**Kick-off: six-axis industrial robot arm, 12 kg**

Builders of machine-tending cells want a floor-standing six-axis robot arm to load lathes and milling machines. They buy on two-year framework contracts, run the cells two shifts a day and do their own repairs. We plan for 1,200 arms a year.

**Ratings**
- Payload 12 kg at the tool flange, plus 2 kg of valves on the arm. Reach 1,527 mm to the wrist centre.
- Travel: J1 ±170°, J2 -90 to +155°, J3 -145 to +85°, J4 ±200°, J5 ±135°, J6 ±360°.
- Speed, J1 to J6: 238, 238, 285, 480, 412 and 705°/s.
- Load moments: 26.9 N m at J4 and J5, 11.7 N m at J6.
- Repeatability ±0.05 mm.

**Fitting in**
- Existing plinths: 400 mm square, four M16 anchors on a 280 mm square.
- Tools: ISO 9409-1, pitch circle 40, spigot 50.
- Our present cabinet: 400 V three-phase, 2.5 kW, one size 24B connector.
- No more than 200 kg, for the cell builders' hoists.

**Surroundings**
- Coolant mist and chips. The arm needs IP54 and the wrist, which goes inside the machine, IP67.

**Safety and repair**
- If control is lost at full speed, reach and load, J1, J2 and J3 must still be stopped before the links strike each other. The customer's fitter must then get the arm working again on site.
- After a repair, zero must be found without a measuring room.

**Cost**
- Factory cost of the arm, without cabinet: 9,000 dollars.

**Our means**
- We have lathes, mills, grinders, lasers, press brakes, welding and a paint line. We buy from iron and light-alloy foundries, die casters, forges, extruders, plastics and rubber moulders, gear cutters and the usual drive and bearing houses.

**Design reasoning**

## What the ratings ask of the joints

The payload weighs 12 × 9.81 = 118 N. Its moment rating of 26.9 N m puts its centre 229 mm from the J5 axis. At full stretch that centre is 620 + 747 + 229 = 1,596 mm from J2, so the payload alone asks 188 N m there. With the links I estimate 580 N m, still to be tested.

A kilogram at the wrist centre costs J2 9.81 × 1.37 = 13 N m. A kilogram halfway up the upper arm costs 3 N m. That decides where weight matters.

## One arm beside the motors

| Choice | Option | Result |
|---|---|---|
| Upper arm | Plates on both sides | The J2 motor ends 210 mm from the middle plane; a second plate has to pass outside it. Loses on width and weight |
| | **One arm on the far side** | Clears both motors, but must resist twist |
| J2 weight | Balancing spring | Spares the reducer, but adds cost, mass and a wearing part |
| | **Motor and reducer alone** | Motor holds 620 N m |
| Wrist motors | At the elbow, with nested shafts | Saves about 12 N m of 580 at J2, and fills the hollow J4 |
| | **In the wrist fork, with belts** | Two short belts; J4 stays free for cables |
| J1 cables | Loop outside the drum | 340° at 0.19 m radius drags 1.1 m of cable round |
| | **Up the middle** | J1 motor moves 77.5 mm off the axis |

Links of 620 and 734 mm, a shoulder 160 mm forward and an elbow offset of 140 mm give 160 + 620 + √(734² + 140²) = 1,527 mm.

The upper arm is closed to a box between its ends. Away from its two windows the cell encloses about 5,800 mm² with walls of at least 8 mm: 4A²t/s = 3.4 million mm⁴. The same wall slit open has st³/3 = 54,000 mm⁴.

## Six drives

Repeatability rules out ordinary planetary gearboxes with their backlash. J1 to J4 get cycloidal reducers; J5 and J6, where weight costs most, get strain-wave reducers.

| Axis | Needed, N m | Ratio | Rated / peak, N m | Motor at top speed, rpm |
|---|---|---|---|---|
| J1 | 512 to bring the payload to speed in 0.3 s, links extra | 117 | 490 / 1,225 | 4,640 |
| J2 | 580 held | 121 | 412 / 1,030 | 4,800 |
| J3 | 115 for the payload, links extra | 101 | 245 / 612 | 4,800 |
| J4 | 26.9 | 75 | 70 / 210 | 6,000 |
| J5 | 26.9 | 80 | 36 / 73 | 5,490 |
| J6 | 11.7 | 50 | 16 / 34 | 5,880 |

J2 is the tight one. Its motor gives 6.4 × 121 less 20% = 620 N m, only 7% over my estimate, so the links must be weighed before that motor is settled. The reducer is rated at just 412. It is the largest that the 170 mm shoulder ring takes. A tending cycle seldom holds full stretch, and the reducer's life depends on the mean of the cycle, so before release I put it to the buyer: will any cell hold 12 kg out there for long? If so, the shoulder ring must grow to take a reducer rated at 580 N m or more, which adds mass and cost.

The reducers' own bearings carry the links. Their tilting ratings are to be confirmed with the supplier. J5 also has a floating ball bearing in the fork's other cheek.

## Ending a runaway

J2 brings an estimated 640 J. From first touch to the links meeting there are 6.7°, or 12.4 mm at the stop's radius of 106 mm. A spring would give the energy back and throw the arm the other way. A block of soft aluminium stays crushed. Its section is 587 mm² and it flows at about 125 MPa: 73 kN, so 640 J takes 8.7 mm. J3 has smaller blocks of the same kind. Thin polyurethane pads on the blocks take ordinary contact.

At J1 a tapered steel post bends instead. All of these are screwed on, so a fitter can change them.

As J2's block widens and hardens, its force climbs to an estimated 112 kN, which makes 12 kN m. With the arm's side thrust I allow 20 kN m at the foot: 20 / (2 × 0.28) = 36 kN on each M16 anchor. The proof load in class 8.8 is 91 kN. The same moment passes through the base's deck, a round plate of 161 mm radius that the boss under the J1 reducer tilts. At 12 mm thick it would see about 1.4 × 20,000,000 / (161 × 12²) = 1,210 MPa and crack. So it is 25 mm thick, which brings that down to 280 MPa, and the base is cast in ductile iron 500-7, which yields at 320 MPa and breaks at 500. That sum leaves out the 14.5 mm grease way through the deck's middle; the stress beside it is to be worked out before release. The moment also passes through the J1 reducer's bearings; whether they survive it is to be tested; if not, J1 needs a larger reducer.

## Cables through two turning joints

Six cables rise through J1, where 360° of twist per metre is allowed. Five are free for about 475 mm or more: 170° / 0.475 m = 358°. The J2 encoder cable has only about 430 mm, or 395°: missed. Its loop above J1 must grow by at least 50 mm. Two trunks continue in one conduit to the elbow, where a junction serves J3 to J6. Four wrist leads pass J4 and lie in three loose turns in the forearm, free for at least 615 mm: 325° per metre. All six cables end in plugs behind the single 24B inlet, so none is wired on the robot.

## Keeping grease in and coolant out

Each cycloidal reducer has a grease inlet on its output side and an outlet on the motor's side. The wrist has a shaft seal in the far cheek, O-rings on the reducers, and foam gaskets squeezed to 1 mm by shims under the covers.

## Pieces at 1,200 a year

The cost aim decides for sand castings. Patterns and cores are cheap enough at 1,200 of each casting a year, and they form the hollow rooms that die casting can't draw. Milling from solid wastes most of the metal.

| Pieces | Material | Process and what it asks |
|---|---|---|
| Base | Ductile iron | Sand cast; its deck takes the moment of a runaway; mass is harmless here; 1° draft |
| Turntable, upper arm | Ductile iron | Sand cast; their stop lugs take blows |
| Elbow and its side cover, forearm, fork, tilting body, wrist covers, connector box | Aluminium A356 | Sand cast, most of them round cores; seats milled |
| J1 stop | S355 | Laser-cut plate, milled all round |
| Crush blocks | Aluminium 1050 | Sawn bar, two holes |
| Other covers, clamps, motor plates | Sheet steel | Laser, few bends |
| Cable tubes, bearing seat, wrist-shaft spacers, tool flange | C45 | Turned; the tubes' seal tracks ground |
| J4 ring, shim ring, pulleys, motor spacers | Aluminium 6061 | Milled, turned or laser-cut |
| Cross shaft | 42CrMo4 | Turned, keyseats milled |
| Gaskets, liners | NBR or foam | Die cut |

Motors, reducers, hardened gears, belts, bearings, seals and connectors are bought. J1 and J2 share one motor type, and J1 and J4 one pinion.

## Building and mending

1. The J1 reducer goes under the turntable, and both go onto the base.
2. The J1 motor and the J2 drive follow, then the upper arm and the elbow with its two drives, its covers still off.
3. The forearm and fork follow. A straight driver reaches the fork's screws through four plugged holes.
4. The tilting body, J5 reducer, cross-shaft cartridge and J6 reducer go in, then the wrist motors and covers.
5. The trunks are drawn from the elbow down to the base, plugs first.

The J6 motor comes out once the far cover is off. For the J5 motor the near cover has to follow, and its fixings are reached from the far side. Slots in their plates set the belts. Scales show zero at J2 to J4, and gauge-pin holes give it at J1, J5 and J6.

## Check against the brief

| Target | Verdict |
|---|---|
| 12 kg, load moments | J4 to J6: met by rated torque. J2: missed for holding at full stretch, 580 N m on a reducer rated at 412 (peak 1,030); life on a real cycle to be tested. J1 and J3: to be tested with the links' share |
| 2 kg on the arm | Place provided: four M6 threads on the elbow; to be tested |
| Reach | Met: 1,527 mm |
| Travel | To be tested: by estimate the links clear each other at every end of travel, but with J4 rolled the wrist covers meet the shoulder ring only 0.3° past J3's +85° |
| Speeds | Ratios fit; motors must reach 6,000 rpm; to be tested |
| Repeatability | To be tested |
| Plinth, tool face | Met: foot 342 mm square, four holes on 280; pitch circle 40, spigot 50 |
| Cabinet | One 24B inlet; 2.5 kW on a real cycle to be tested |
| Mass | Not shown: 180 kg against 200 is specified, not summed; the pieces must be added up, with any larger shoulder ring |
| Two shifts a day | Life of reducers, belts, seals and cables is to be worked out on the buyer's cycle; the J2 encoder cable is twisted too far |
| IP54, wrist IP67 | To be tested |
| Runaway, repair on site | Missed: with J4 rolled, the wrist covers can meet the shoulder ring before J3's block has stopped the arm. Elsewhere sized by estimate, with only 0.2° in hand at J3's forward end; to be tested |
| Zero on site | Scales and pin gauges need no measuring room; how exactly the scales at J2 to J4 restore zero is to be tested |
| Cost | Not costed: quotes must be added up against 9,000 dollars; sand castings, flat laser parts, shared motors and no balancer serve it |

With J4 rolled, the wrist covers come close to the shoulder ring at the forward end of J3, and only the controller keeps them apart. Before any arm is sold, the elbow offset must grow, and the forearm shorten to keep the reach, until the wrist clears the ring through the whole crush of J3's block. The model has neither this change nor a larger shoulder ring yet: it still has the 140 mm elbow offset, the 734 mm forearm link and the 170 mm shoulder ring.

Weak spots:
- J4 to J6 have no hard stops. A runaway can overtwist the wrist leads or drive the hand into the fork, so J4 and J5 must get stops.
- Tilting J5 turns J6 by a fiftieth as much; the controller corrects it.
- Some J1 stops will need fitting to their two dowels. The holes need a closer spacing tolerance, so that a spare goes straight on.
- The elbow's side cover may hold a small casting void near its outer end. It could leak at the gland, so the foundry must feed that end.

design.py (build123d, millimetres) builds the pieces and their assembly, and ends with product, the parts list, where each made piece names the folder of its shop programs. Its other words: bodies: what moves as one, the first standing still; joins: how the copies of a body hold; joints: a tree, each at 0 in the pose drawn; couples: gears, screws, belts and cables; cables: drawn only; order: each copy with the way it comes from, and how far; show: about six seconds of the product at work; stands: false if it is held, hung or bolted down; mounted: what a wall, door or bench holds; yearly: how many are made in a year; spec: the ratings, loads, sizes and flows of such a product; drives: what moves each axis; tools: tool points with their payload; unit: two parts of one bought reducer or screw. Part 1 of 5:

FILE: design.py
"""Six-axis industrial robot arm, 12 kg payload, 1527 mm reach.

Each link is drawn in its own frame, with its joint at zero: the arm faces -x and its motors stand out to -y.
Most inside corners of the castings are drawn sharp, where a pattern maker would round them.
"""
from functools import cache
from math import acos, asin, atan2, cos, degrees, hypot, log, pi, radians, sin, sqrt, tan
from typing import NamedTuple

from build123d import *


X, Y, Z = Vector(1, 0, 0), Vector(0, 1, 0), Vector(0, 0, 1)
CUT = Mode.SUBTRACT
CENTRE = [(0, 0)]


class Hole(NamedTuple):
    """Equal round holes, square to a plane; mouth and floor are measured along its normal."""
    plane: Plane
    at: list
    d: float
    mouth: float
    floor: float
    kind: str = "plain"  # plain, tap, fit, or a slot along the radius
    lead: float = 0  # chamfer at the mouth
    fine: float = 0  # the pitch of a fine thread
    pointed: bool = False  # drawn with the drill's point

    @property
    def pitch(self):
        return self.fine or PITCH[self.d]

    @property
    def way(self):
        """1 if the mouth opens along the plane's normal, else -1."""
        return 1 if self.mouth > self.floor else -1

    def places(self, lift=0):
        """A place at each mouth, with z pointing out of the hole."""
        return [self.plane.location * Pos(u, v, self.mouth + self.way * lift) * Rot(90 - 90 * self.way, 0, 0) for u, v in self.at]

    def then(self, d, floor, kind="plain", lead=0):
        """The holes that go on from the floor of these."""
        return Hole(self.plane, self.at, d, self.floor, floor, kind, lead)

    def flipped(self):
        return self._replace(mouth=self.floor, floor=self.mouth)


def facing(normal, origin=(0, 0, 0), x=X):
    return Plane(origin, x_dir=x, z_dir=normal)


def spoke(radius, angle):
    return radius * cos(radians(angle)), radius * sin(radians(angle))


def beside(radius, angle, off):
    """A point so far beside a spoke, toward the greater angles."""
    return moved([spoke(radius, angle)], *spoke(off, angle + 90))[0]


def polar(pcd, count, first=0):
    return [spoke(pcd / 2, first + 360 * k / count) for k in range(count)]


def grid(us, vs):
    return [(u, v) for u in us for v in vs]


def both(size):
    return -size, size


def moved(points, u, v=0):
    return [(a + u, b + v) for a, b in points]


# ---------------------------------------------------------------- Axes and pose
SHOULDER_OUT, SHOULDER_UP = 160, 440
UPPER_ARM, ELBOW_OFFSET, FOREARM, HAND = 620, 140, 734, 110
J2_POSE, J3_POSE, J5_POSE = -35, -1.2, 36  # positive turns forward and down
J2_RANGE, J3_RANGE = (-90, 155), (-145, 85)

WORLD = Location()
ARM = Pos(-SHOULDER_OUT, 0, SHOULDER_UP) * Rot(0, -J2_POSE, 0)
FORE = ARM * Pos(0, 0, UPPER_ARM) * Rot(0, -J3_POSE, 0) * Pos(0, 0, ELBOW_OFFSET)
WRIST = FORE * Pos(-FOREARM, 0, 0) * Rot(0, -J5_POSE, 0)

PLAN = Plane.XY  # (x, y), measured along z
SIDE = facing(Y, x=X)  # (x, -z), measured along y
END = Plane.YZ  # (y, z), measured along x


def side(points):
    """Points (x, z) as the SIDE plane counts them."""
    return [(x, -z) for x, z in points]


# ---------------------------------------------------------------- Shop standards
PITCH = {2: 0.4, 3: 0.5, 4: 0.7, 5: 0.8, 6: 1, 8: 1.25, 10: 1.5, 12: 1.75}
CLEAR = {2: 2.4, 3: 3.4, 4: 4.5, 5: 5.5, 6: 6.6, 8: 9, 10: 11}
CAP_HEAD = {2: 3.8, 3: 5.5, 4: 7, 5: 8.5, 6: 10, 8: 13, 10: 16}
BUTTON_HEAD = {3: (5.7, 1.65), 4: (7.6, 2.2), 5: (9.5, 2.75), 6: (10.5, 3.3)}
SUNK_HEAD = {3: 6.72}
SHEET, PLATE, THICK_PLATE, THIN_SHEET = 1.9, 3.04, 4.76, 1.52
BEND_R = {SHEET: 2, PLATE: 3}
GASKET, GASKET_GAP = 1, 0.8  # rubber, between stiff flanges
FOAM, FOAM_GAP, SHIM_D = 1.5, 1, 8  # closed-cell foam under light covers, whose screws clamp through shims
DRAFT, PAD_BLEND, RING_EDGE = 1, 3, 2.5
LEAD = 0.5  # lead-in of most seats
PLAY = 0.04  # comes off each spigot
PRESS = 0.06  # of the ground cable tubes
CORD, GROOVE_DEEP, GROOVE_WIDE = 2.5, 2, 3.4  # O-rings
DOWEL_D, DOWEL_L, SMALL_DOWEL, STOP_DOWEL = 6, 16, (4, 10), (12, 40)
DOWEL_FLOAT = 1  # each way along the radius, in the slot for a reducer's dowel: the pilot centres the output, and the dowel only clocks it
SMALL_DOWEL_IN, SMALL_DOWEL_GRIP = 5.5, 0.03  # how deep and how tight it is pressed into the tilting body and the tool flange
SMALL_DOWEL_DIAMOND = (3, 5.8)  # the diagonals of its head's relief, which leaves two lands of 1
PLUG_D, PLUG_PITCH, PLUG_L, ACCESS_D, ACCESS_PITCH = 10, 1, 8, 16, 1.5  # grease plugs, and those of the access holes
BUFFER_BACK, CRUSH_H, GREASE_WAY = 3, 27, 5
FLAT_CUTTER, FLAT_ROOT, HORN_STOCK, LUG_STOCK = 9.525, 1.5, 3, 2  # the milled faces of the forward stops; a lug's stock is in degrees
CLIP_D, CLIP_T, CLIP_W, CLIP_SPAN = 15, 1.5, 12, 14  # P-clips: bore, band, width, and from the screw to the bore's middle
CONDUIT_D, GLAND_D, GLAND_PITCH, GLAND_L = 29, 32, 1.5, 15
CLAMP_SPAN, CLAMP_W, CLAMP_SEAT_L = 33, 16, 84
LINER, LINER_W, LINER_SQUEEZE = (40, 34), 12, 1.5  # the rubber in each cable clamp stands so much higher than its hat
LUG_T, LOCK_WASHER_T = 1, 0.6  # earth terminal
GAUGE_D, GAUGE_DEEP = 4, 6  # a gauge's two pins enter a pair of these holes only when their joint is at zero
SCALE, SCALE_T, TICK_W, TICK_PITCH = (16, 10), 0.91, 0.2, 2.5


class Buffer(NamedTuple):
    """Polyurethane pad on a steel back, held by two sunk screws. It stands on z = 0, and its length lies along x."""
    length: float
    width: float
    thick: float
    screw: float
    flush: bool = False  # the screws' heads are countersunk in the back

    @property
    def sinks(self):
        return Hole(PLAN, grid(both(self.length / 2 - 6), [0]), 7 if self.flush else 6.2, self.thick, BUFFER_BACK)

    @property
    def bolts(self):
        return self.sinks.then(CLEAR[3], 0, lead=self.flush * (SUNK_HEAD[3] - CLEAR[3]) / 2)

    def threads(self, seat):
        return Hole(Plane(seat), self.sinks.at, 3, 0, -6.5, "tap")


class Flat(NamedTuple):
    """A milled face beside a radius of a joint, which looks that way round. The cutter runs along it over the span, from top down to floor."""
    plane: Plane
    angle: float
    off: float
    way: int
    span: tuple
    top: float
    floor: float

    def line(self, out):
        """The span's two ends, so far out from the face."""
        return [beside(radius, self.angle, self.off + self.way * out) for radius in self.span]


class Stop(NamedTuple):
    """A buffer on a crush block, round a joint: its face lies on the radius at that angle, and looks that way round."""
    plane: Plane
    buffer: Buffer
    block: tuple
    radius: float
    level: float
    angle: float
    way: int

    def corner(self, radius, stock=0):
        """A point of its seat, as the plane counts it."""
        return beside(radius, self.angle, self.way * (stock - self.buffer.thick - CRUSH_H))

    def milled_seat(self, span, top):
        return Flat(self.plane, self.angle, -self.way * (self.buffer.thick + CRUSH_H), self.way, span, top, self.level - self.buffer.width / 2 - FLAT_ROOT - 0.1)

    @property
    def seat(self):
        return self.plane.location * Pos(*self.corner(self.radius), self.level) * Rot(0, 0, self.angle) * Rot(-90 * self.way, 0, 0)

    @property
    def pad_seat(self):
        return self.seat * Pos(0, 0, CRUSH_H)

    @property
    def bolts(self):
        return self.buffer.bolts._replace(mouth=CRUSH_H, lead=0)

    @property
    def threads(self):
        return self.buffer.threads(self.seat)


# The drives' peak torques press these with 18 to 25 MPa
J1_BUFFER, J2_BUFFER, J3_BUFFER = Buffer(32, 10, 10, 8), Buffer(32, 19, 4, 35, True), Buffer(22, 16, 4, 35, True)
# The crush blocks are of pure aluminium, which flows at 110 to 140 MPa. They stop a runaway at full speed, reach and load; block, pad and screws are then replaced.
# With the rotor, the fall, the drive still pushing, and 0.7 of travel in the pad: J2 brings 640 J, which shortens its block by 7.3 to 9.1 at 65 to 112 kN.
# It ends at 159.6 to 160.6 degrees, and the upper arm would meet the turntable at 162. J3 brings 235 J: 4.8 to 6.2 at 37 to 57 kN.
# It ends at 88 to 88.6 degrees, and the wrist would meet the upper arm at 88.8 or later, however J4 stands.
# With J4 rolled more than 15 degrees, the wrist's covers come near the shoulder ring at the very end of J3's range: there the controller alone keeps them apart
J2_BLOCK, J3_BLOCK = (31.75, 19.05), (22.225, 15.875)
STOP_GAP, J2_LUG_ANGLE, J3_LUG_ANGLE = 0.3, -125, 104  # degrees: from the end of the range to each forward pad, and of the faces on the upper arm that meet them


# ---------------------------------------------------------------- Bought drives, to catalogue sizes
class Motor(NamedTuple):
    """AC servo motor. The flange lies at z = 0, the shaft points to +z; stator, brake and cap end so far behind it."""
    frame: float
    pilot: float
    pcd: float
    screw: int
    flange: float
    stator: float
    brake: float
    cap: float
    cap_width: float
    shaft: float
    out: float
    outlet: float = 0  # how far behind the flange the power socket lies, if it is in the frame and not on the brake

    @property
    def corners(self):
        return polar(self.pcd, 4, 45)

    @property
    def bolts(self):
        return Hole(PLAN, self.corners, CLEAR[self.screw], -self.flange, 0)

    @property
    def end_thread(self):
        return Hole(PLAN, CENTRE, {19: 6, 14: 4, 8: 3}[self.shaft], self.out, self.out - 14, "tap")

    @property
    def key(self):
        return {19: LARGE_KEY, 14: MIDDLE_KEY, 8: SMALL_KEY}[self.shaft]

    @property
    def sockets(self):
        """Power with brake, then encoder; z points out of each socket."""
        return [Pos(self.frame / 2, 0.18 * self.frame, -(self.outlet or (self.stator + self.brake) / 2)) * Rot(0, 90, 0),
                Pos(self.cap_width / 2, -0.08 * self.frame, -(self.brake + self.cap) / 2) * Rot(0, 90, 0)]


class Key(NamedTuple):
    """Parallel key, DIN 6885 A."""
    width: float
    length: float
    sunk: float
    hub: float  # depth of the hub's keyway


class Plug(NamedTuple):
    """Motor plug for one of the smaller frames, locked by two screws. It stands on z = 0."""
    length: float
    span: float  # from its middle to each screw

    @property
    def sinks(self):
        return Hole(PLAN, grid(both(self.span), [0]), 4.2, SMALL_PLUG_H, SMALL_PLUG_H / 2)

    @property
    def bolts(self):
        return self.sinks.then(CLEAR[2], 0)

    def threads(self, seat):
        return Hole(Plane(seat), self.sinks.at, 2, 0, -SOCKET_DEEP - 1, "tap")


class Slim(NamedTuple):
    """Plug on the base's end of a cable, which is drawn through the robot with it. Two screws lock it on a keyed tongue of the inlet. It stands on z = 0."""
    length: float
    width: float
    height: float
    span: float  # from its middle to each screw
    tongue: tuple
    trailing: bool = False  # the cable leaves its +x end, and not its top

    @property
    def sinks(self):
        return Hole(PLAN, grid(both(self.span), [0]), 4.2, self.height, SMALL_PLUG_H / 2)

    bolts, threads = Plug.bolts, Plug.threads


LARGE_KEY, MIDDLE_KEY, SMALL_KEY = Key(6, 25, 3.5, 2.8), Key(5, 20, 3, 2.3), Key(3, 12, 1.8, 1.4)
MOTOR_100 = Motor(100, 95, 115, 8, 12, 128, 172, 201, 80, 19, 40)
MOTOR_80 = Motor(80, 70, 90, 6, 9, 116, 156, 176, 66, 19, 40)
MOTOR_80_SHORT = Motor(80, 70, 90, 6, 9, 82, 121, 141, 66, 19, 40, 32)
MOTOR_60 = Motor(60, 50, 70, 4, 7, 66, 98, 118, 52, 14, 30)
MOTOR_40 = Motor(40, 30, 46, 3, 5, 62, 92, 112, 36, 8, 25)
PILOT_H, SHOULDER_H, MOTOR_RING, SHAFT_HOLE = 3, 4, 56, 42
# Power, then encoder: neither plug enters the other's socket
SMALL_SOCKETS, SOCKET_DEEP, SMALL_PLUG_H, NOSE_PLAY = (Plug(24, 9), Plug(18, 6.5)), 4, 8, 0.1
ROUND_SOCKETS, ROUND_INSERTS, ROUND_PITCH, ROUND_DEEP = (20, 16), (13, 10), 1, 10
POWER_PLUG_H, ENCODER_PLUG_H = 20, 50  # up to the cable's middle


class Cycloid(NamedTuple):
    """Cycloidal reducer. The case's flange bears at z = 0, the output faces +z."""
    pilot: float
    flange: float
    pcd: float
    screw: int
    back: float
    thick: float
    out: float
    out_d: float
    out_pcd: float
    out_screw: int
    bore: float
    face_ring: float  # the bore of the O-ring that keeps the grease from the output's screws
    sunk: float = 0  # counterbores in the flange

    @property
    def case_at(self):
        return polar(self.pcd, 12, 15)

    @property
    def out_at(self):
        return [spoke(self.out_pcd / 2, post + turn) for post in (0, 120, 240) for turn in (-30, 0, 30)]

    @property
    def dowel_at(self):
        return [spoke(self.out_pcd / 2, 60)]

    @property
    def top(self):
        return max(self.thick, self.out - 6)

    @property
    def races(self):
        return 3 - self.back, self.top - 3 - RACE_W

    @property
    def out_threads(self):
        return Hole(PLAN, self.out_at, self.out_screw, self.out, self.out - 18, "tap")


RACE_W, CRANK_WAY, CRANK_WAY_END = 10, 8, 4
J1_REDUCER = Cycloid(176, 222, 204, 8, 24, 20, 42, 150, 118, 10, 60.1, 65)
J2_REDUCER = Cycloid(130, 159, 145, 6, 28, 20, 34, 112, 84, 10, 31, 40)
J3_REDUCER = Cycloid(110, 133, 122, 5, 22, 14, 32, 94, 68, 8, 31, 40)
J4_REDUCER = Cycloid(116, 147, 132, 5, 38, 13, 18, 100, 78, 6, 45.1, 56, 5.5)
J1_RATIO, J2_RATIO, J3_RATIO, J4_RATIO, WAVE_RATIO = 32.54, 121, 101, 27, 50

# Spur stages of the hollow joints, measured from the motor's seat toward the reducer
# Pinions and centre gears are the reducers' own options, and come hardened and ground
MODULE, PINION_TEETH, BACKLASH = 1.25, 27, 0.06  # off each gear: the mesh closes at 0.16 of radial error, twice what run-out, spigot and bores add up to
PINION_HUB, PINION_FROM, PINION_TO = 30, 24, 42
CHAMBER_FLOOR, GEAR_FROM, GEAR_TO, COLLAR_TO = 22, 25, 41, 48
SEAL_W, SEAL_RELIEF = 7, 0.6
PINION_WASHER_D = 26


class Hollow(NamedTuple):
    """A joint with the motor beside its axis and a cable tube through it."""
    stack: Plane  # the motor's seat, on the joint's axis; x points to the motor
    seat: float
    motor: Motor
    reducer: Cycloid
    teeth: int
    sleeve: float
    tube: float
    tube_bore: float
    tube_collar: float
    bearing: tuple
    seal: float
    gear_pcd: float
    lead: float  # no chamfer mill reaches the seat in the bay of J4, where the chamfer of the motor leads in

    @property
    def distance(self):
        return MODULE * (PINION_TEETH + self.teeth) / 2

    @property
    def gear_sinks(self):
        return Hole(PLAN, polar(self.gear_pcd, 6), 8, GEAR_FROM, GEAR_FROM + 4.5)

    @property
    def gear_bolts(self):
        return self.gear_sinks.then(CLEAR[4], GEAR_TO)

    @property
    def gear_threads(self):
        return Hole(PLAN, self.gear_sinks.at, 4, GEAR_TO, COLLAR_TO, "tap")

    @property
    def seal_floor(self):
        return CHAMBER_FLOOR - self.bearing[2] - SEAL_RELIEF - SEAL_W

    def motor_side(self):
        recess = Hole(self.stack, [(self.distance, 0)], self.motor.pilot, 0, PILOT_H + 0.1, "fit", self.lead)
        threads = Hole(self.stack, moved(self.motor.corners, self.distance), self.motor.screw, 0, 13, "tap")
        return recess, recess.then(SHAFT_HOLE, PINION_TO + 10), threads

    def reducer_side(self):
        pilot = Hole(self.stack, CENTRE, self.reducer.pilot, self.seat, self.seat - self.reducer.back - 2, "fit", 1)
        bearing = Hole(self.stack, CENTRE, self.bearing[1], CHAMBER_FLOOR, CHAMBER_FLOOR - self.bearing[2], "fit", LEAD)
        relief = bearing.then(self.bearing[1] - 5, bearing.floor - SEAL_RELIEF)
        seal = relief.then(self.seal, self.seal_floor, "fit", LEAD)
        threads = Hole(self.stack, self.reducer.case_at, self.reducer.screw, self.seat, self.seat - 18, "tap")
        return pilot, bearing, relief, seal, seal.then(self.tube + 3, -4, "fit"), threads


J1_MOTOR_SEAT, J1_MOTOR_ANGLE, J4_MOTOR_SEAT = 212, 20, -63
J1 = Hollow(facing(-Z, (0, 0, J1_MOTOR_SEAT), spoke(1, J1_MOTOR_ANGLE)), 74, MOTOR_100, J1_REDUCER, 97, 60, 45, 38.1, 47.6, (60, 78, 10), 58, 84, LEAD)
J4 = Hollow(facing(-X, (J4_MOTOR_SEAT, 0, 0), -Y), 103, MOTOR_80_SHORT, J4_REDUCER, 75, 45, 32, 25.4, 34.9, (45, 58, 7), 45, 64, 0)
J1_OUT, J4_OUT = J1.seat + J1_REDUCER.out, J4.seat + J4_REDUCER.out
TUBE_END, TUBE_COLLAR_H = -2, 3
BUSH_SEAT = Hole(PLAN, CENTRE, 40, TUBE_END, TUBE_END + 15, "fit", LEAD)  # in the tube of J1, along its stack
BUSH_D, BUSH_BORE, BUSH_TOP, BUSH_MOUTH, BUSH_GRIP = 52, 37, 240, 6, 0.08  # the cable bush ends above the turntable's rim
# The six cables in the tube of J1: diameter, and place
J1_CABLES = {"J1 power": (9, (10.5, -1.5)), "J1 encoder": (6, (4, -12)), "J2 power": (9, (-11, -3)), "J2 encoder": (6, (-6, -12.5)), "power trunk": (12, (-5.5, 9.5)), "signal trunk": (9, (7, 10.5))}


class Solid_joint(NamedTuple):
    """A joint with motor, reducer and output in line along y."""
    face: float
    seat: float
    motor: Motor
    reducer: Cycloid

    @property
    def out(self):
        return self.seat + self.reducer.out

    @property
    def input_sink(self):
        """For the screw that draws the input gear onto the motor's shaft."""
        end = self.out - self.face - 14
        return Hole(PLAN, CENTRE, 11, end, end - 6)

    def motor_side(self, plane):
        recess = Hole(plane, CENTRE, self.motor.pilot, self.face, self.face + PILOT_H + 0.1, "fit", LEAD)
        threads = Hole(plane, self.motor.corners, self.motor.screw, self.face, self.face + 13, "tap")
        return recess, recess.then(SHAFT_HOLE, self.seat - self.reducer.back), threads

    def reducer_side(self, plane):
        pilot = Hole(plane, CENTRE, self.reducer.pilot, self.seat, self.seat - self.reducer.back - 2, "fit", 1)
        return pilot, Hole(plane, self.reducer.case_at, self.reducer.screw, self.seat, self.seat - 18, "tap")

    def arm_side(self, plane):
        """Room for the case and its screws, the output's pilot, its bolts and the slot for its dowel."""
        r = self.reducer
        skirt = Hole(plane, CENTRE, r.flange, self.seat + r.thick + ARM_GAP, self.out - 4.5)
        bolts = Hole(plane, r.out_at, CLEAR[r.out_screw], self.out + HUB_FLOOR, self.out)
        return skirt, skirt.then(r.out_d, self.out, "fit", LEAD), bolts, Hole(plane, r.dowel_at, DOWEL_D + PLAY, self.out, self.out + 9, "slot")

    def inlet(self, plane):
        """Grease goes in at the middle of the arm's hub, through the reducer, and out on the motor's side."""
        return Hole(plane, CENTRE, PLUG_D, self.out + HUB_FLOOR, self.out, "tap", fine=PLUG_PITCH)


J2 = Solid_joint(-9, 56, MOTOR_100, J2_REDUCER)
J3 = Solid_joint(-5, 38, MOTOR_80, J3_REDUCER)
J2_AXIS = facing(Y, (-SHOULDER_OUT, 0, SHOULDER_UP))
J3_AXIS = facing(Y, (0, 0, -ELBOW_OFFSET), Z)
ARM_GAP, HUB_FLOOR = 3, 16

# ---------------------------------------------------------------- Base
FOOT, FOOT_TOP, FOOT_RELIEF, FOOT_PAD = 342, 19, 3, 94
DRUM_R, DRUM_TOP, DRUM_WALL = 170.6, 192, 9.6
DECK_FROM, DECK_MIDDLE, DECK_TO, DECK_BOSS, DECK_BOSS_TOP = 72, 84, 97, 166, 100  # a runaway of J2 sends up to 20 kN m through the deck
NECK_END, NECK_HALF, NECK_FROM, NECK_TO, NECK_WALL = 196, 96, 15, 152, 15
NECK_FACE = NECK_END - GASKET_GAP
FLOOR_OPENING, FLOOR_RING, FLOOR_SEAT = 270, 280, 8
BOX_PAD_TOP, BASE_CLAMP_X, BASE_CLAMP_SEAT = 157, 105, 48
# The stop of J1 stands in a bay of the neck, over the cable tunnel, and its post rises through a slot in the roof
STOP_X, STOP_T, STOP_HALF, STOP_Z, STOP_BLEND = 175, 19.05, 71, (65, 95), 8
POST_ROOT, POST_HALF, POST_KNEE, POST_END, HEAD_X, HEAD_FROM = 18, 10, 160, 210, 184, 175
STOP_MIDDLE, STOP_FACE = sum(STOP_Z) / 2, STOP_X + STOP_T
CABLE_WAY_TOP, STOP_BAY_FROM, STOP_BAY_X, STOP_SLOT = 49, 62, 172, 30
DRUM_BLEND, EARTH_FACE, EARTH_BOSS, J1_GAUGE_ANGLE, J1_GAUGE_Z, J1_MARK_TOP = 5, 180, 18, -21, 165, 176
# The cables in the base's clamp, across it and from its seat
BASE_LINER = {"J1 power": (-12.5, 8.5), "J1 encoder": (-13, 22), "J2 power": (0, 8.5), "J2 encoder": (-3.5, 22), "power trunk": (10, 23), "signal trunk": (12.5, 8.5)}
FOOT_SPOTS = Hole(PLAN, grid(both(140), both(140)), 36, FOOT_TOP, FOOT_TOP - 1.5)
FOOT_BOLTS = FOOT_SPOTS.then(18, 0)  # M16 anchors on a 280 square
FOOT_JACKS = Hole(PLAN, grid(both(113), both(152)), 10, 0, FOOT_TOP, "tap")
FOOT_PINS = Hole(PLAN, grid(both(152), both(113)), 10, 0, FOOT_TOP, "fit")
FLOOR_RECESS = Hole(PLAN, CENTRE, 316, 0, FLOOR_SEAT)
FLOOR_THREADS = Hole(PLAN, polar(298, 6, 30), 5, FLOOR_SEAT, FLOOR_SEAT + 9, "tap")  # blind, so that no water passes the O-ring
FLOOR_BOLTS = Hole(PLAN, FLOOR_THREADS.at, CLEAR[5], FLOOR_SEAT - PLATE, FLOOR_SEAT)
J1_UNDERSIDE = J1_MOTOR_SEAT - DECK_FROM + 2
BASE_PILOT = Hole(J1.stack, CENTRE, J1_REDUCER.out_d, J1_MOTOR_SEAT - DECK_BOSS_TOP, J1_OUT, "fit", LEAD)
BASE_TUBE_SEAT = BASE_PILOT.then(J1.tube, J1_UNDERSIDE, "fit", LEAD)
BASE_BOLTS = Hole(J1.stack, J1_REDUCER.out_at, CLEAR[10], J1_UNDERSIDE, J1_OUT)
BASE_DOWEL = Hole(J1.stack, J1_REDUCER.dowel_at, DOWEL_D + PLAY, J1_OUT, J1_OUT + 9, "slot")
BASE_CLAMP_THREADS = Hole(PLAN, grid([BASE_CLAMP_X], both(CLAMP_SPAN)), 5, BASE_CLAMP_SEAT, BASE_CLAMP_SEAT + 11, "tap")
STOP_THREADS = Hole(END, grid(both(34), [STOP_MIDDLE]), 10, STOP_X, STOP_X - 19, "tap")
STOP_SINKS = Hole(END, STOP_THREADS.at, 17.5, STOP_FACE, STOP_FACE - 10.5)
STOP_BOLTS = STOP_SINKS.then(CLEAR[10], STOP_X)
BASE_PINS = Hole(END, grid(both(56), [STOP_MIDDLE]), STOP_DOWEL[0], STOP_X, STOP_X - 21, "fit")
STOP_PINS = BASE_PINS._replace(mouth=STOP_FACE, floor=STOP_X)
J1_BUFFER_SEATS = [facing(way * Y, ((HEAD_X + STOP_FACE) / 2, way * POST_HALF, POST_END - J1_BUFFER.length / 2), Z).location for way in both(1)]
J1_BUFFER_THREADS = [J1_BUFFER.threads(seat) for seat in J1_BUFFER_SEATS]
STOP_DRAIN = Hole(SIDE, side([(184, STOP_BAY_FROM + 5)]), 8, NECK_HALF, NECK_HALF - NECK_WALL - 6)
NECK_THREADS = Hole(END, grid(both(88), (38, 129)) + grid(both(30), [(CABLE_WAY_TOP + STOP_BAY_FROM) / 2]), 6, NECK_FACE, NECK_FACE - 12, "tap")
EARTH_THREAD = Hole(END, [(69, 36)], 5, EARTH_FACE, EARTH_FACE - 12, "tap")  # in a bare boss inside the cable tunnel
BASE_GAUGE = Hole(facing(Vector(*spoke(1, J1_GAUGE_ANGLE)), (0, 0, J1_GAUGE_Z), Z), CENTRE, GAUGE_D, 198, 188, "fit")
# Grease goes in at the drum's far side, through the middle of the deck and up under the reducer's output; it comes out on top of the turntable
J1_INLET_ANGLE, J1_INLET_R = 80, 28
J1_INLET = Hole(facing(Vector(*spoke(1, J1_INLET_ANGLE)), (0, 0, DECK_MIDDLE), Z), CENTRE, ACCESS_D, 170, 156, "tap", 1.5, ACCESS_PITCH)
J1_INLET_WAYS = [J1_INLET.then(ACCESS_D - ACCESS_PITCH, J1_INLET_R + 2)._replace(pointed=True),
                 Hole(PLAN, [spoke(J1_INLET_R, J1_INLET_ANGLE)], GREASE_WAY, J1_MOTOR_SEAT - J1_OUT, DECK_MIDDLE, pointed=True)]

# ---------------------------------------------------------------- Connector box
BOX_END, BOX_HALF, BOX_WALL, BOX_FRONT = 275, 156, 6, 6
BOX_Z = (NECK_FROM + NECK_TO) / 2
BOX_H = NECK_TO - NECK_FROM
BOX_BOLTS = Hole(END, NECK_THREADS.at, CLEAR[6], NECK_END + BOX_FRONT, NECK_END)
BOX_THREADS = Hole(END, grid((-147, 0, 147), (NECK_FROM + 8, NECK_TO - 8)), 5, BOX_END, BOX_END - 10, "tap")
BOX_PAD_THREADS = Hole(PLAN, grid((214, 254), both(68)), 6, BOX_PAD_TOP, BOX_PAD_TOP - 7, "tap")
PANEL_FROM = BOX_END + GASKET_GAP
PANEL_TO = PANEL_FROM + THICK_PLATE
PANEL_BOLTS = Hole(END, BOX_THREADS.at, CLEAR[5], PANEL_TO, PANEL_FROM)
PANEL_SEAT = PANEL_TO + GASKET_GAP
INLET_AT, INLET_CUT, INLET_FLANGE = (-68, 55), (112, 35), (140, 46)  # size 24B bulkhead housing, holes on 130 x 32
INLET_THREADS = Hole(END, moved(grid(both(65), both(16)), *INLET_AT), 4, PANEL_TO, PANEL_FROM, "tap")
INLET_BOLTS = Hole(END, INLET_THREADS.at, CLEAR[4], PANEL_SEAT + 5, PANEL_SEAT)
# Each of the six cables plugs into an adapter behind the inlet's insert
# The narrowest way of the trunks is the conduit, 23 inside: the power plug (19 over its corners) goes first, and the signal plug follows beside the power trunk (10 + 12)
INLET_X, TONGUE_H = PANEL_FROM - 16, 3
POWER_TRUNK_PLUG, SIGNAL_TRUNK_PLUG = Slim(52, 15, 15, 21.5, (36, 7), True), Slim(40, 10, 10, 13, (18, 4), True)
POWER_LEAD_PLUG, ENCODER_LEAD_PLUG = Slim(28, 13, 12, 11, (15, 9)), Slim(20, 11, 10, 7, (7, 5))
INLET_PLUGS = {name: (kind, facing(-X, (INLET_X, INLET_AT[0] + u, INLET_AT[1] + v), Y if kind.trailing else Z).location) for name, kind, u, v in (
    ("J1 encoder", ENCODER_LEAD_PLUG, -46.5, 0), ("J2 encoder", ENCODER_LEAD_PLUG, -34.5, 0), ("J1 power", POWER_LEAD_PLUG, -21.5, 0), ("J2 power", POWER_LEAD_PLUG, -7.5, 0),
    ("power trunk", POWER_TRUNK_PLUG, 26, -7), ("signal trunk", SIGNAL_TRUNK_PLUG, 32, 9))}
INLET_LOCKS = [kind.threads(place) for kind, place in INLET_PLUGS.values()]
BATTERY_AT, BATTERY_CUT, BATTERY_LID, BATTERY_DEEP, BATTERY_RIM = (90, 60), (62, 38), (84, 54), 26, 3
CELL_D, CELL_L, CELL_X = 26.2, 50, PANEL_SEAT + BATTERY_RIM - 12.6
BATTERY_TAGS = moved(grid(both(CELL_L / 2), [0]), *BATTERY_AT)  # minus, plus
BATTERY_THREADS = Hole(END, moved(grid(both(37), both(21)), *BATTERY_AT), 3, PANEL_TO, PANEL_FROM, "tap")
BATTERY_BOLTS = Hole(END, BATTERY_THREADS.at, CLEAR[3], PANEL_SEAT + BATTERY_RIM + GASKET_GAP + SHEET, PANEL_TO)
HOLDER_THREADS = Hole(END, moved(grid(both(37), [0]), *BATTERY_AT), 3, PANEL_TO, PANEL_FROM, "tap")  # the holder stays when its cover is off
HOLDER_BOLTS = Hole(END, HOLDER_THREADS.at, CLEAR[3], PANEL_SEAT + BATTERY_RIM, PANEL_SEAT, lead=(SUNK_HEAD[3] - CLEAR[3]) / 2)
BOARD_AT, BOARD_SIZE, BOARD_T, STANDOFF, STANDOFF_STUD = (40, 113), (80, 36), 1.6, 8, 4
BOARD_HOLES = grid(both(35.5), both(13.5))
BOARD_PLUGS = [(-27, 6), *grid(range(-26, 25, 10), [-9])]  # the battery, then the six encoders
BOARD = facing(-X, (PANEL_FROM - STANDOFF, *BOARD_AT), -Y)
BOARD_THREADS = Hole(END, moved(BOARD_HOLES, *BOARD_AT), 3, PANEL_FROM, PANEL_TO, "tap")
BOARD_BOLTS = Hole(BOARD, BOARD_HOLES, 3.2, BOARD_T, 0)

# ---------------------------------------------------------------- Turntable
TABLE_R, SKIRT_FROM, SKIRT_TO, SKIRT_BORE = 181, 186, 235, 346
TABLE_FROM, TABLE_TO, TABLE_WALL, HUB_D = 196, 208, 10, 226
FLARE_TOP, FLARE_OUT, FLARE_FAR = 420, 59, 16
RIM_Z, RIM_POINT, RIM_NORMAL = 294, (-218, -20, 385), (0.31, -0.2, 1)
RING_D, RING_NEAR, RING_RECESS, RING_FLOOR, RING_PAD = 170, -15, 154, -3, 110
WEB_FROM, WEB_TO, WEB_END = 42, 54, -52
GUARD_R, GUARD_END, GUARD_POINT, GUARD_SLOPE = 78, 95, (85, 0, 293), 0.81
GUARD_TIE_X, GUARD_TIE_FROM = (-100, -60), 385  # fills the wedge between the guard and the shoulder ring, which the guard props
TRAY_R, TRAY_FOOT_R, TRAY_FROM, TRAY_KNEE, TRAY_TO = 232, 217, 217, 278, 294
TRAY_NEAR, TRAY_FRONT, TRAY_FAR, TRAY_WALL = -111, -40, 120, 8
PAD_X, PAD_FACE, PAD_Z, PAD_W = 45, -196, (228, 278), 29
LUG_R, LUG_W, LUG_FROM, LUG_KNEE, LUG_TO = 197, 22, 179, 232, 243
HORN_R, HORN_FOOT, HORN_TO = (88, 136, 136), 66, 90  # the horn between the two stops of J2
J2_STOPS = [Stop(J2_AXIS, J2_BUFFER, J2_BLOCK, 106, HORN_TO - 10, angle, way) for angle, way in ((28, -1), (360 + J2_LUG_ANGLE - J2_RANGE[1] - STOP_GAP, 1))]
J2_STOP_SEAT = J2_STOPS[1].milled_seat((HORN_R[0] - 8, HORN_R[2] + 8), HORN_TO)
RIM_RELIEF, RIM_RELIEF_Y = [(-148.5, SKIRT_TO), (-159, 202), (-165, 202), (-165, SKIRT_TO)], (89, 108)  # a bevel on the skirt, where the upper arm runs past its range
SCUPPER, SCUPPER_ANGLES, SCUPPER_X = (30, 8), (45, 115), -130  # drains level with the floor, in the skirt and in the web
# Folded for transport (J2 -75, J3 75, J5 90), the robot has its centre of gravity over the line between the eyes
EYE_AT, EYE_TOP = [(22, -152), (78, 178)], 304
STRAP_EAR_AT, STRAP_EAR, STRAP_EAR_TO = (-199, 343), 18, 70
TABLE_CLAMP_AT, TABLE_CLAMP_SEAT, TABLE_LINER = (8, 108), 246, {"power trunk": (-7, 17), "signal trunk": (7, 22)}
ZERO_SEAT, ZERO_W, ZERO_RISE, ZERO_Y = 526, 22, 17, (22, 46, 70)
TRAY_GLAND = Hole(END, [(158, 268)], GLAND_D + 2, TRAY_FRONT, TRAY_FRONT + TRAY_WALL)
TRAY_THREADS = Hole(PLAN, [spoke(TRAY_R - 9, a) for a in (-25, 5, 35, 65, 95)], 5, TRAY_TO, TRAY_TO - 10, "tap")
TRAY_BOLTS = Hole(PLAN, TRAY_THREADS.at, CLEAR[5], TRAY_TO + PLATE, TRAY_TO)
PAD_THREADS = Hole(SIDE, side(grid(both(PAD_X), PAD_Z)), 8, PAD_FACE, PAD_FACE + 12, "tap")
EYE_THREADS = Hole(PLAN, EYE_AT, 12, EYE_TOP, EYE_TOP - 22, "tap")  # M12 eyebolts
TABLE_CLAMP_THREADS = Hole(PLAN, moved(grid(both(CLAMP_SPAN), [0]), *TABLE_CLAMP_AT), 5, TABLE_CLAMP_SEAT, TABLE_CLAMP_SEAT - 11, "tap")
ZERO_THREADS = Hole(PLAN, moved(grid(both(5.5), [0]), -SHOULDER_OUT, 29), 3, ZERO_SEAT, ZERO_SEAT - 7, "tap")
ZERO_BOLTS = Hole(PLAN, ZERO_THREADS.at, CLEAR[3], ZERO_SEAT + PLATE, ZERO_SEAT)
TABLE_GAUGE = Hole(BASE_GAUGE.plane, [(37, 0)], GAUGE_D, TABLE_R, TABLE_R - GAUGE_DEEP, "fit")
CLIP_THREADS = [Hole(facing(Z, (80, -62, 230), Y), CENTRE, 5, 0, -10, "tap"), Hole(facing(Y, (10, -63, 335), -X), CENTRE, 5, 0, -10, "tap")]  # for the leads of J1 and J2
J1_GREASE = Hole(PLAN, [spoke(56, 250)], PLUG_D, TABLE_TO, TABLE_TO - 19, "tap", fine=PLUG_PITCH)  # the outlet
J2_GREASE_VENT = Hole(facing(Vector(-cos(radians(33)), 0, sin(radians(33))), (-SHOULDER_OUT, 21, SHOULDER_UP), Y), CENTRE, PLUG_D, RING_D / 2, RING_D / 2 - 14, "tap", 3, PLUG_PITCH)
J2_VENT_WAY = J2_GREASE_VENT.then(GREASE_WAY, 44)
J2_GREASE_OUT = Hole(J2_AXIS, [(0, 59)], PLUG_D, J2.face, 27, "tap", fine=PLUG_PITCH)

# ---------------------------------------------------------------- Upper arm
ARM_NEAR, ARM_FAR, ARM_WEB, ARM_RIM, ARM_EDGE = 92, 132, 14, 17, 6
# Between the clamps the channel is roofed over to a closed box, whose sides run on to the hubs as ribs
TUNNEL_Z, TUNNEL_FLOOR, TUNNEL_KNEE, TUNNEL_TOP, TUNNEL_WALL, TUNNEL_LEAN = (150, 486), 101, 117, 156, 8, 26
TUNNEL_HALF = [(66, 74), (330, 65), (566, 63)]  # z, and half the width at the knee
ARM_TAPER = 1.2  # degrees by which the far face falls toward the elbow
ARM_R, ARM_TIP_R, ARM_WAIST = 83, 68, (330, 70)
SHOULDER_BOSS, ELBOW_BOSS = 173, 142
ARM_WINDOWS = Hole(SIDE, side([(0, 218), (0, 438)]), 50, ARM_NEAR, TUNNEL_FLOOR)
ARM_J2, ARM_J3 = facing(Y), facing(Y, (0, 0, UPPER_ARM))
ARM_CLAMP_Z, ARM_CLAMP_SEAT = (128, 508), 112
ARM_LUG_R, ARM_LUG_FACE, ARM_LUG_SPANS = (84, 120), 72, ((J2_LUG_ANGLE - LUG_STOCK, -107), (-82, -64))  # meet the buffers of J2
J2_MARK_Z, J2_MARK_FACE = 116, 80
ARM_CLAMP_THREADS = Hole(SIDE, side(grid(both(CLAMP_SPAN), ARM_CLAMP_Z)), 5, ARM_CLAMP_SEAT, ARM_CLAMP_SEAT - 11, "tap")
BLOCK_FACE, BLOCK_R, BLOCK_SPAN = 58, (80, 111), (60, J3_LUG_ANGLE + LUG_STOCK)
# The block's toe gives the forward stop of J3 its lever, and the bevel on the shoulder's boss gives the wrist room
TOE_R, TOE_BACK, BOSS_BEVEL = 133, (98, 90), (4, 8)  # the toe's back, in degrees at its tip and its root
ARM_FLATS = [Flat(ARM_J2, J2_LUG_ANGLE, 0, -1, (SHOULDER_BOSS / 2 + 5, ARM_LUG_R[1] + 10), ARM_LUG_FACE, ARM_NEAR - 0.9),
             Flat(ARM_J3, J3_LUG_ANGLE, 0, 1, (BLOCK_R[0] - 3, TOE_R + 8), BLOCK_FACE, 77)]
J3_ZERO_THREADS = Hole(SIDE, side(grid(both(6), [UPPER_ARM - 100])), 3, BLOCK_FACE, BLOCK_FACE + 7, "tap")
J3_ZERO_BOLTS = Hole(SIDE, J3_ZERO_THREADS.at, CLEAR[3], BLOCK_FACE - PLATE, BLOCK_FACE)
ARM_INLETS = [J2.inlet(ARM_J2), J3.inlet(ARM_J3)]

# ---------------------------------------------------------------- Elbow housing
J4_FACE = J4_MOTOR_SEAT - J4.seat
# x, y from, y to, z from, z to, fullness above and below
BARREL = [(J4_FACE, -74, 74, -74, 74, 2, 2), (-142, -76, 75, -78, 77, 2.6, 2.1), (-118, -78, 77, -82, 81, 3.5, 2.4),
          (-94, -80, 78, -86, 83, 4.5, 2.8), (-66, -80, 79, -86, 84, 4.9, 3.1), (-36, -80, 79, -86, 84, 5, 3.5), (-6, -80, 79, -85, 84, 5, 3.9),
          (24, -80, 79, -84, 84, 5, 4), (54, -80, 79, -82, 83, 5, 4), (84, -80, 79, -80, 82, 5, 4)]
GEAR_ROOM = [(-121, -66, 66, -66, 69, 3.2, 2.3), (J4_MOTOR_SEAT - CHAMBER_FLOOR, -67, 67, -66, 73, 4.2, 2.7)]
NECK_POCKET = [(-76, -50), (-30, -50), (-30, -120), (-76, -120), (-108, -80), (-108, -75), (-76, -75)]
# z, x from, x to, y from, y to, fullness
ELBOW_NECK = [(-160, -71, 70, -9, 36, 8), (-130, -84, 72, -10, 37, 8), (-105, -103, 72, -18, 42, 6), (-85, -121, 72, -32, 50, 4), (-62, -143, 72, -44, 52, 3)]
ELBOW_RING, ELBOW_NEAR, ELBOW_RECESS, ELBOW_FLOOR, ELBOW_PAD = 152, -10, 134, -1, 88
NECK_BLEND = 14
SWING_R = 116  # room for the upper arm's stop block
TOE_ROOM = [spoke(SWING_R - 4, 27), spoke(TOE_R + 3, 31), spoke(SWING_R + 4, 45)]  # and for its toe, at the barrel's rear corner
# The stops of J3, rear and forward, stand on the two ends of one horn, which is cast in one with the neck and the barrel
J3_HORN_R, J3_HORN_TO, J3_HORN_FOOT = (78, SWING_R + 2, TOE_R + 2), 75, 24
J3_HORN_HEEL = 50  # runs square from the forward seat into the barrel, and backs the whole block
J3_STOPS = [Stop(J3_AXIS, J3_BUFFER, J3_BLOCK, radius, J3_HORN_TO - 9, angle, way) for radius, angle, way in ((92, 3.5, 1), (120, J3_LUG_ANGLE - 270 + J3_RANGE[1] + STOP_GAP, -1))]
J3_STOP_SEAT = J3_STOPS[1].milled_seat((J3_HORN_R[0] - 8, J3_HORN_R[2] + 8), J3_HORN_TO)
J3_MARK_R, J3_MARK_Y = 80, (16, J3.seat - 1)
ELBOW_REAR = facing(Vector(cos(radians(10)), 0, sin(radians(10))), (60, 0, 0), Y)
BAY_WALL, BOX_WALL_Y, GEAR_ROOM_Y = -20.5, -14.5, -15  # the J4 motor stands 3.25 clear of the cast wall
MOTOR_BAY = [(BAY_WALL, 100), (BAY_WALL, -41), (-30, -49), (-44, -60), (-56, -65), (-56, -100), (-120, -100), (-120, 100)]
BAY_FRONT, BLOCK_SIZE, BULGE_D, BULGE_END = -88, 82, 54, -134
CABLE_BOX = [(BOX_WALL_Y, 74), (55, 74), (69, 59), (69, -16), (30, -16), (30, -58), (BOX_WALL_Y, -58)]
BOX_WALL_X, SIDE_FACE = -76, 82
SIDE_SEAT = SIDE_FACE + GASKET_GAP

GLAND_AT, SIDE_FLANGE, SNOUT, SNOUT_END = (-46, 16), (100, 78, 5), (70, 54), 182
SIDE_OPENING = Hole(SIDE, side([GLAND_AT]), 46, SIDE_FACE, 66)
SIDE_THREADS = Hole(SIDE, side(moved(grid(both(41), both(30)), *GLAND_AT)), 5, SIDE_FACE, SIDE_FACE - 9, "tap")
SIDE_BOLTS = Hole(SIDE, SIDE_THREADS.at, CLEAR[5], SIDE_SEAT + SIDE_FLANGE[2], SIDE_SEAT)
SNOUT_GLAND = Hole(SIDE, side([GLAND_AT]), GLAND_D, SNOUT_END, SNOUT_END - 12, "tap", fine=GLAND_PITCH)
REAR_THREADS = Hole(ELBOW_REAR, [(-11, 71), (60, 64), (64, -12), (-11, -52), (25, -52)], 4, 0, -9, "tap")
REAR_BOLTS = Hole(ELBOW_REAR, REAR_THREADS.at, CLEAR[4], FOAM_GAP + SHEET, FOAM_GAP)
REAR_OUTLINE = [(-20, 81), (56, 79), (74, 62), (74, -20), (35, -20), (35, -63), (-20, -63)]
# The junction is screwed to two lugs of the cable box. Its sockets face the rear cover: a row for each motor, power beside encoder
JUNCTION_AT, JUNCTION, JUNCTION_FRONT, JUNCTION_REAR, JUNCTION_EAR, JUNCTION_LUG = (38, 27.5), (48, 51), -12, 8, 5, 14
JUNCTION_COLUMNS, JUNCTION_ROWS, JUNCTION_PITCH = (27.5, 51), ("J4", "J3", "J5", "J6"), 12.5
JUNCTION_THREADS = Hole(END, moved(grid([0], both(35)), *JUNCTION_AT), 4, JUNCTION_FRONT, JUNCTION_FRONT - 9, "tap")
JUNCTION_BOLTS = Hole(END, JUNCTION_THREADS.at, CLEAR[4], JUNCTION_FRONT + JUNCTION_EAR, JUNCTION_FRONT)
JUNCTION_SOCKETS = {joint: [END.location * Pos(y, JUNCTION_AT[1] + (row - 1.5) * JUNCTION_PITCH, JUNCTION_REAR) for y in JUNCTION_COLUMNS] for row, joint in enumerate(JUNCTION_ROWS)}
JUNCTION_LOCKS = [kind.threads(place) for row in JUNCTION_SOCKETS.values() for kind, place in zip(SMALL_SOCKETS, row)]
# A clip behind the tube of J4 grips the wrist's four leads, each at its place in the bundle; its screw is driven through the side opening
ELBOW_CLIP_D, ELBOW_CLIP_X, ELBOW_CLIP_SEAT = 13, -33, -6
ELBOW_CLIP_THREAD = Hole(facing(Y, (ELBOW_CLIP_X, ELBOW_CLIP_SEAT, CLIP_SPAN), -Z), CENTRE, 5, 0, -10, "tap")
WRIST_BUNDLE = {"J5 power": (3, 2.1), "J5 encoder": (2.5, -3.4), "J6 power": (-3, 2.1), "J6 encoder": (-2.5, -3.4)}
GROMMET_AT, GROMMET_T, GROMMET_GRIP = (22, -49), 8, 0.4
# The leads in the elbow's grommet and in the wrist's: diameter, and place
ELBOW_LEADS = {"J3 power": (6.5, (4.4, -4.4)), "J3 encoder": (5, (-4.4, -4.4)), "J4 power": (6.5, (-4.4, 4.4)), "J4 encoder": (5, (4.4, 4.4))}
WRIST_LEADS = {"J5 power": (6, (12, 9)), "J5 encoder": (5, (16, -5)), "J6 power": (6, (-2, 20)), "J6 encoder": (5, (-12, 19))}
BAY_GROMMET = Hole(SIDE, side([GROMMET_AT]), 24, -48, BOX_WALL_Y + 2)
ELBOW_PAD_THREADS = Hole(SIDE, side(grid([-107], (-35, -51))), 6, -78, -68, "tap")
TOP_PAD_THREADS = Hole(PLAN, grid((-62, 2), (0, 40)), 6, 92, 83, "tap")  # for 2 kg of added load
# The outlets of J3 and J4; J4 has one above, which lets the air out, and one below
J3_GREASE = Hole(J3_AXIS, [(-49, 0)], PLUG_D, J3.face, 15, "tap", fine=PLUG_PITCH)
J4_GREASE = [Hole(facing(Vector(0, *spoke(1, 145)), (-110, 0, 0)), CENTRE, PLUG_D, 97, 50, "tap", 8, PLUG_PITCH),
             Hole(facing(Vector(0, *spoke(1, -20)), (-118, 0, 0)), CENTRE, PLUG_D, 83, 50, "tap", 5, PLUG_PITCH)]

# ---------------------------------------------------------------- Forearm
J4_RING_D, J4_RING_FROM, J4_RING_TO, J4_RING_BOSS, J4_RING_FACE = 148, -181, -199, 100, -202
TAB_R, TAB_W, TAB_L, TAB_BLEND, RING_PLAY = 80, 16, 12, 3.5, 0.1
RING_PILOT = Hole(J4.stack, CENTRE, J4_REDUCER.out_d, J4_MOTOR_SEAT - J4_RING_FROM, J4_OUT, "fit", LEAD)
RING_TUBE_SEAT = Hole(END, CENTRE, J4.tube, J4_RING_FACE, J4_MOTOR_SEAT - J4_OUT, "fit", LEAD)
RING_SINKS = Hole(J4.stack, J4_REDUCER.out_at, 11, J4_MOTOR_SEAT - J4_RING_FACE, J4_OUT + 10)
RING_BOLTS = RING_SINKS.then(CLEAR[6], J4_OUT)
RING_DOWEL = Hole(J4.stack, J4_REDUCER.dowel_at, DOWEL_D, J4_OUT, J4_OUT + 9, "fit")
RING_THREADS = Hole(END, polar(55, 8, 22.5), 6, J4_RING_FACE, J4_RING_FACE + 12.5, "tap")
RING_PIN = Hole(END, [spoke(39, 240)], DOWEL_D, J4_RING_FACE, J4_RING_FACE + DOWEL_L / 2, "fit")  # clocks the forearm on the ring
# Grease goes in at the ring's far side, and on to the reducer's output inside its O-ring
J4_INLET_X, J4_INLET_R = (J4_RING_FROM + J4_RING_TO) / 2, 22
J4_INLET = Hole(SIDE, [(J4_INLET_X, 0)], PLUG_D, J4_RING_D / 2, J4_RING_D / 2 - 11, "tap", 0.5, PLUG_PITCH)
J4_INLET_WAYS = [J4_INLET.then(GREASE_WAY, J4_INLET_R), Hole(END, [(J4_INLET_R, 0)], GREASE_WAY, J4_MOTOR_SEAT - J4_OUT, J4_INLET_X - 4)]
TUBE_REAR, TUBE_WALL_TO, TUBE_FRONT = -199.4, -216, -486
TUBE_OUTSIDE = [(74, TUBE_REAR), (74, -229), (46.5, -297), (42, -428), (54, -449), (54, TUBE_FRONT)]
TUBE_INSIDE = [(67, TUBE_WALL_TO), (67, -228), (40, -296), (35, -428), (35, TUBE_FRONT)]
TUBE_PILOT = Hole(END, CENTRE, J4_RING_BOSS, TUBE_REAR, J4_RING_FACE, "fit", LEAD)
TUBE_WAY = TUBE_PILOT.then(40, TUBE_WALL_TO)
TUBE_BOLTS = Hole(END, RING_THREADS.at, CLEAR[6], TUBE_WALL_TO, J4_RING_FACE)
TUBE_PIN = RING_PIN._replace(floor=J4_RING_FACE - DOWEL_L / 2 - 1)
COLLAR_PILOT = Hole(END, CENTRE, 74, TUBE_FRONT, TUBE_FRONT + 6, "fit", LEAD)
COLLAR_THREADS = Hole(END, [spoke(45, half + turn) for half in (0, 180) for turn in both(16)], 8, TUBE_FRONT, TUBE_FRONT + 18, "tap")
COLLAR_DOWEL = Hole(END, [(0, 45)], DOWEL_D, TUBE_FRONT, TUBE_FRONT + 8, "fit")
POST_X, POST_TOP, PAD_SIZE, PAD_PITCH = (-312, -402), 57, (18, 48), 31
POST_THREADS = Hole(PLAN, grid(POST_X, both(PAD_PITCH / 2)), 6, POST_TOP, POST_TOP - 8, "tap")

# ---------------------------------------------------------------- Wrist fork
FORK_H, FORK_SIDE, FORK_GAP, FORK_WALL = 55, 76, 58, 6.5
FORK_KNEE, FORK_HEEL, FORK_HEEL_H, FORK_REAR, FORK_INSIDE = -547, -513, 43, -498, -505
WEDGE_TIP, STEP_HALF, SCOOP_R, TILT_RANGE = 44, 47, 50, 135
FORK_PAD_X, FORK_PAD_H = -530, 63
WINDOW_X, WINDOW_H, PLATE_SEAT = (-638, -521), 33, 68
J5_AXIS = facing(Y, (-FOREARM, 0, 0))
FORK_WAY = Hole(END, CENTRE, 62, TUBE_FRONT + 5, FORK_INSIDE, "fit", LEAD)  # the seat of the wrist's grommet
FORK_BOLTS = Hole(END, COLLAR_THREADS.at, CLEAR[8], FORK_INSIDE, TUBE_FRONT)
# A straight driver reaches each of those screws through a plugged hole behind the tilting body
ACCESS_POCKETS = Hole(END, FORK_BOLTS.at, 19, -FOREARM + WEDGE_TIP, -664)
ACCESS_THREADS = Hole(END, FORK_BOLTS.at, ACCESS_D, ACCESS_POCKETS.floor, ACCESS_POCKETS.floor + 10, "tap", fine=ACCESS_PITCH)
FORK_DOWEL = Hole(END, COLLAR_DOWEL.at, DOWEL_D, TUBE_FRONT, TUBE_FRONT - 9, "fit")
FORK_PAD_THREADS = [Hole(PLAN, grid([FORK_PAD_X], both(PAD_PITCH / 2)), 6, s * FORK_PAD_H, s * (FORK_PAD_H - 7), "tap") for s in both(1)]
WAVE_SCREWS = polar(82, 8, 22.5)
J5_RECESS = Hole(J5_AXIS, CENTRE, 91, -FORK_SIDE, -PLATE_SEAT)
J5_PILOT = J5_RECESS.then(72, -FORK_GAP, "fit", LEAD)
J5_THREADS = Hole(J5_AXIS, WAVE_SCREWS, 4, -PLATE_SEAT, -FORK_GAP, "tap")
# The bearing floats in the far cheek, behind a shaft seal whose lip faces the water in the gap
CHEEK_BEARING, CHEEK_SEAL = (65, 80, 7), (70, 78, 5)
CHEEK_SEAT = Hole(J5_AXIS, CENTRE, CHEEK_BEARING[1], FORK_SIDE, 64.5, "fit", LEAD)
CHEEK_SEAL_SEAT = CHEEK_SEAT.then(CHEEK_SEAL[1], CHEEK_SEAT.floor - CHEEK_SEAL[2], "fit", LEAD)
CHEEK_LIP = CHEEK_SEAL_SEAT.then(75, FORK_GAP)
FORK_GAUGE = Hole(PLAN, [(-FOREARM, (FORK_GAP + FORK_SIDE) / 2)], GAUGE_D, FORK_H, FORK_H - GAUGE_DEEP, "fit")

# Wrist drives: HTD 5M belts, 9 wide
# The pulleys' grooves are round-ended slots, as near to the HTD form as an end mill comes
BELT_PITCH, BELT_W, BELT_T, BELT_LINE = 5, 9, 1.7, 0.57
SMALL_PULLEY, LARGE_PULLEY, PULLEY_GROOVE, GROOVE_DEPTH = 20, 32, 3.2, 2.2
PULLEY_FLANGE, PULLEY_TEETH, PULLEY_END, PULLEY_RIM = 6, 7.5, 17.5, 4.3
J5_CENTRES, J6_CENTRES = 172.2, 120  # belts of 475 and 340
J5_MOTOR_X, J6_MOTOR_X = -FOREARM + J5_CENTRES, -FOREARM + J6_CENTRES
SMALL_SHAFT, SMALL_STUB, PULLEY_SEAT = 10, 21, PLATE_SEAT + SHOULDER_H
J5_SPACER_T, J6_SPACER_T = 9.53, 4.76  # set each motor back, so that its shaft ends inside its pulley
EAR_Z, EAR_H, EAR_W, EAR_PITCH, SLOT_TRAVEL = 38.5, 44, 38, 20, 3
J5_EAR_X = J5_MOTOR_X - 9
J5_PLATE_THREADS = Hole(SIDE, moved(grid(both(EAR_PITCH / 2), both(EAR_Z)), J5_EAR_X), 4, -PLATE_SEAT, -FORK_GAP, "tap")
J6_PLATE_THREADS = Hole(SIDE, moved(grid(both(EAR_PITCH / 2), both(EAR_Z)), J6_MOTOR_X), 4, PLATE_SEAT, FORK_GAP, "tap")


class Pulley(NamedTuple):
    teeth: int
    bore: float
    hub: float
    key: Key
    back: float = 0  # how far its hub reaches behind the seat that the belt is measured from


CROSS_PULLEY, REDUCER_PULLEY = Pulley(SMALL_PULLEY, SMALL_SHAFT, 15, SMALL_KEY), Pulley(LARGE_PULLEY, SMALL_SHAFT, 15, SMALL_KEY)
J5_PULLEY, J6_PULLEY = Pulley(SMALL_PULLEY, MOTOR_60.shaft, 24, MOTOR_60.key, J5_SPACER_T), Pulley(SMALL_PULLEY, MOTOR_40.shaft, 16, MOTOR_40.key, J6_SPACER_T)

# Covers. The near one is screwed from behind, with the far one off: two studs go right across the fork to their nuts, and two screws are driven through holes in the far cheek
COVER_FROM, COVER_RIM, COVER_BOSS = FORK_SIDE + FOAM_GAP, 7, 12
COVER_OUTSIDE = [(0, COVER_FROM), (0.8, 84), (4, 90.5), (10, 95.5), (18, 98)]  # inset, y
COVER_INSIDE = [(COVER_RIM, COVER_FROM), (7.6, 83), (9.8, 88), (14, 92), (20, 94.5)]
RIDGE_X, RIDGE_R, RIDGE_H = -578, 30, 5
STUDS, SHORT_SCREWS = grid([-540], both(41)), grid([-668], both(44))
NEAR_SCREWS, FAR_SCREWS = STUDS + SHORT_SCREWS, grid((-556, -652, -712), both(44))
NEAR_BOLTS = Hole(SIDE, NEAR_SCREWS, CLEAR[4], -FORK_GAP, -FORK_SIDE)
NEAR_THREADS = Hole(SIDE, NEAR_SCREWS, 4, -COVER_FROM, -COVER_FROM - 7.5, "tap")
STUD_L, STUD_IN, NUT_FLATS, NUT_H = 160, 6.5, 7, 3.2
STUD_SINKS = Hole(SIDE, STUDS, 11, FORK_SIDE, 71)
STUD_BOLTS = STUD_SINKS.then(CLEAR[4], FORK_GAP)
DRIVER_WAYS = Hole(SIDE, SHORT_SCREWS, 8, FORK_SIDE, FORK_GAP)  # shut by the far cover's gasket
FAR_THREADS = Hole(SIDE, FAR_SCREWS, 4, FORK_SIDE, FORK_SIDE - 11, "tap")
FAR_SINKS = Hole(SIDE, FAR_SCREWS, 8, 98, 87)
FAR_BOLTS = FAR_SINKS.then(CLEAR[4], COVER_FROM)

# ---------------------------------------------------------------- Tilting body and flange
BODY_D, BODY_HALF, NOSE_D, NOSE_END, NOSE_BLEND = 104, 56, 96, 68, 5
BODY_ROOM, BODY_WALL = 80, (-28, 40)
SHIM_T = 7
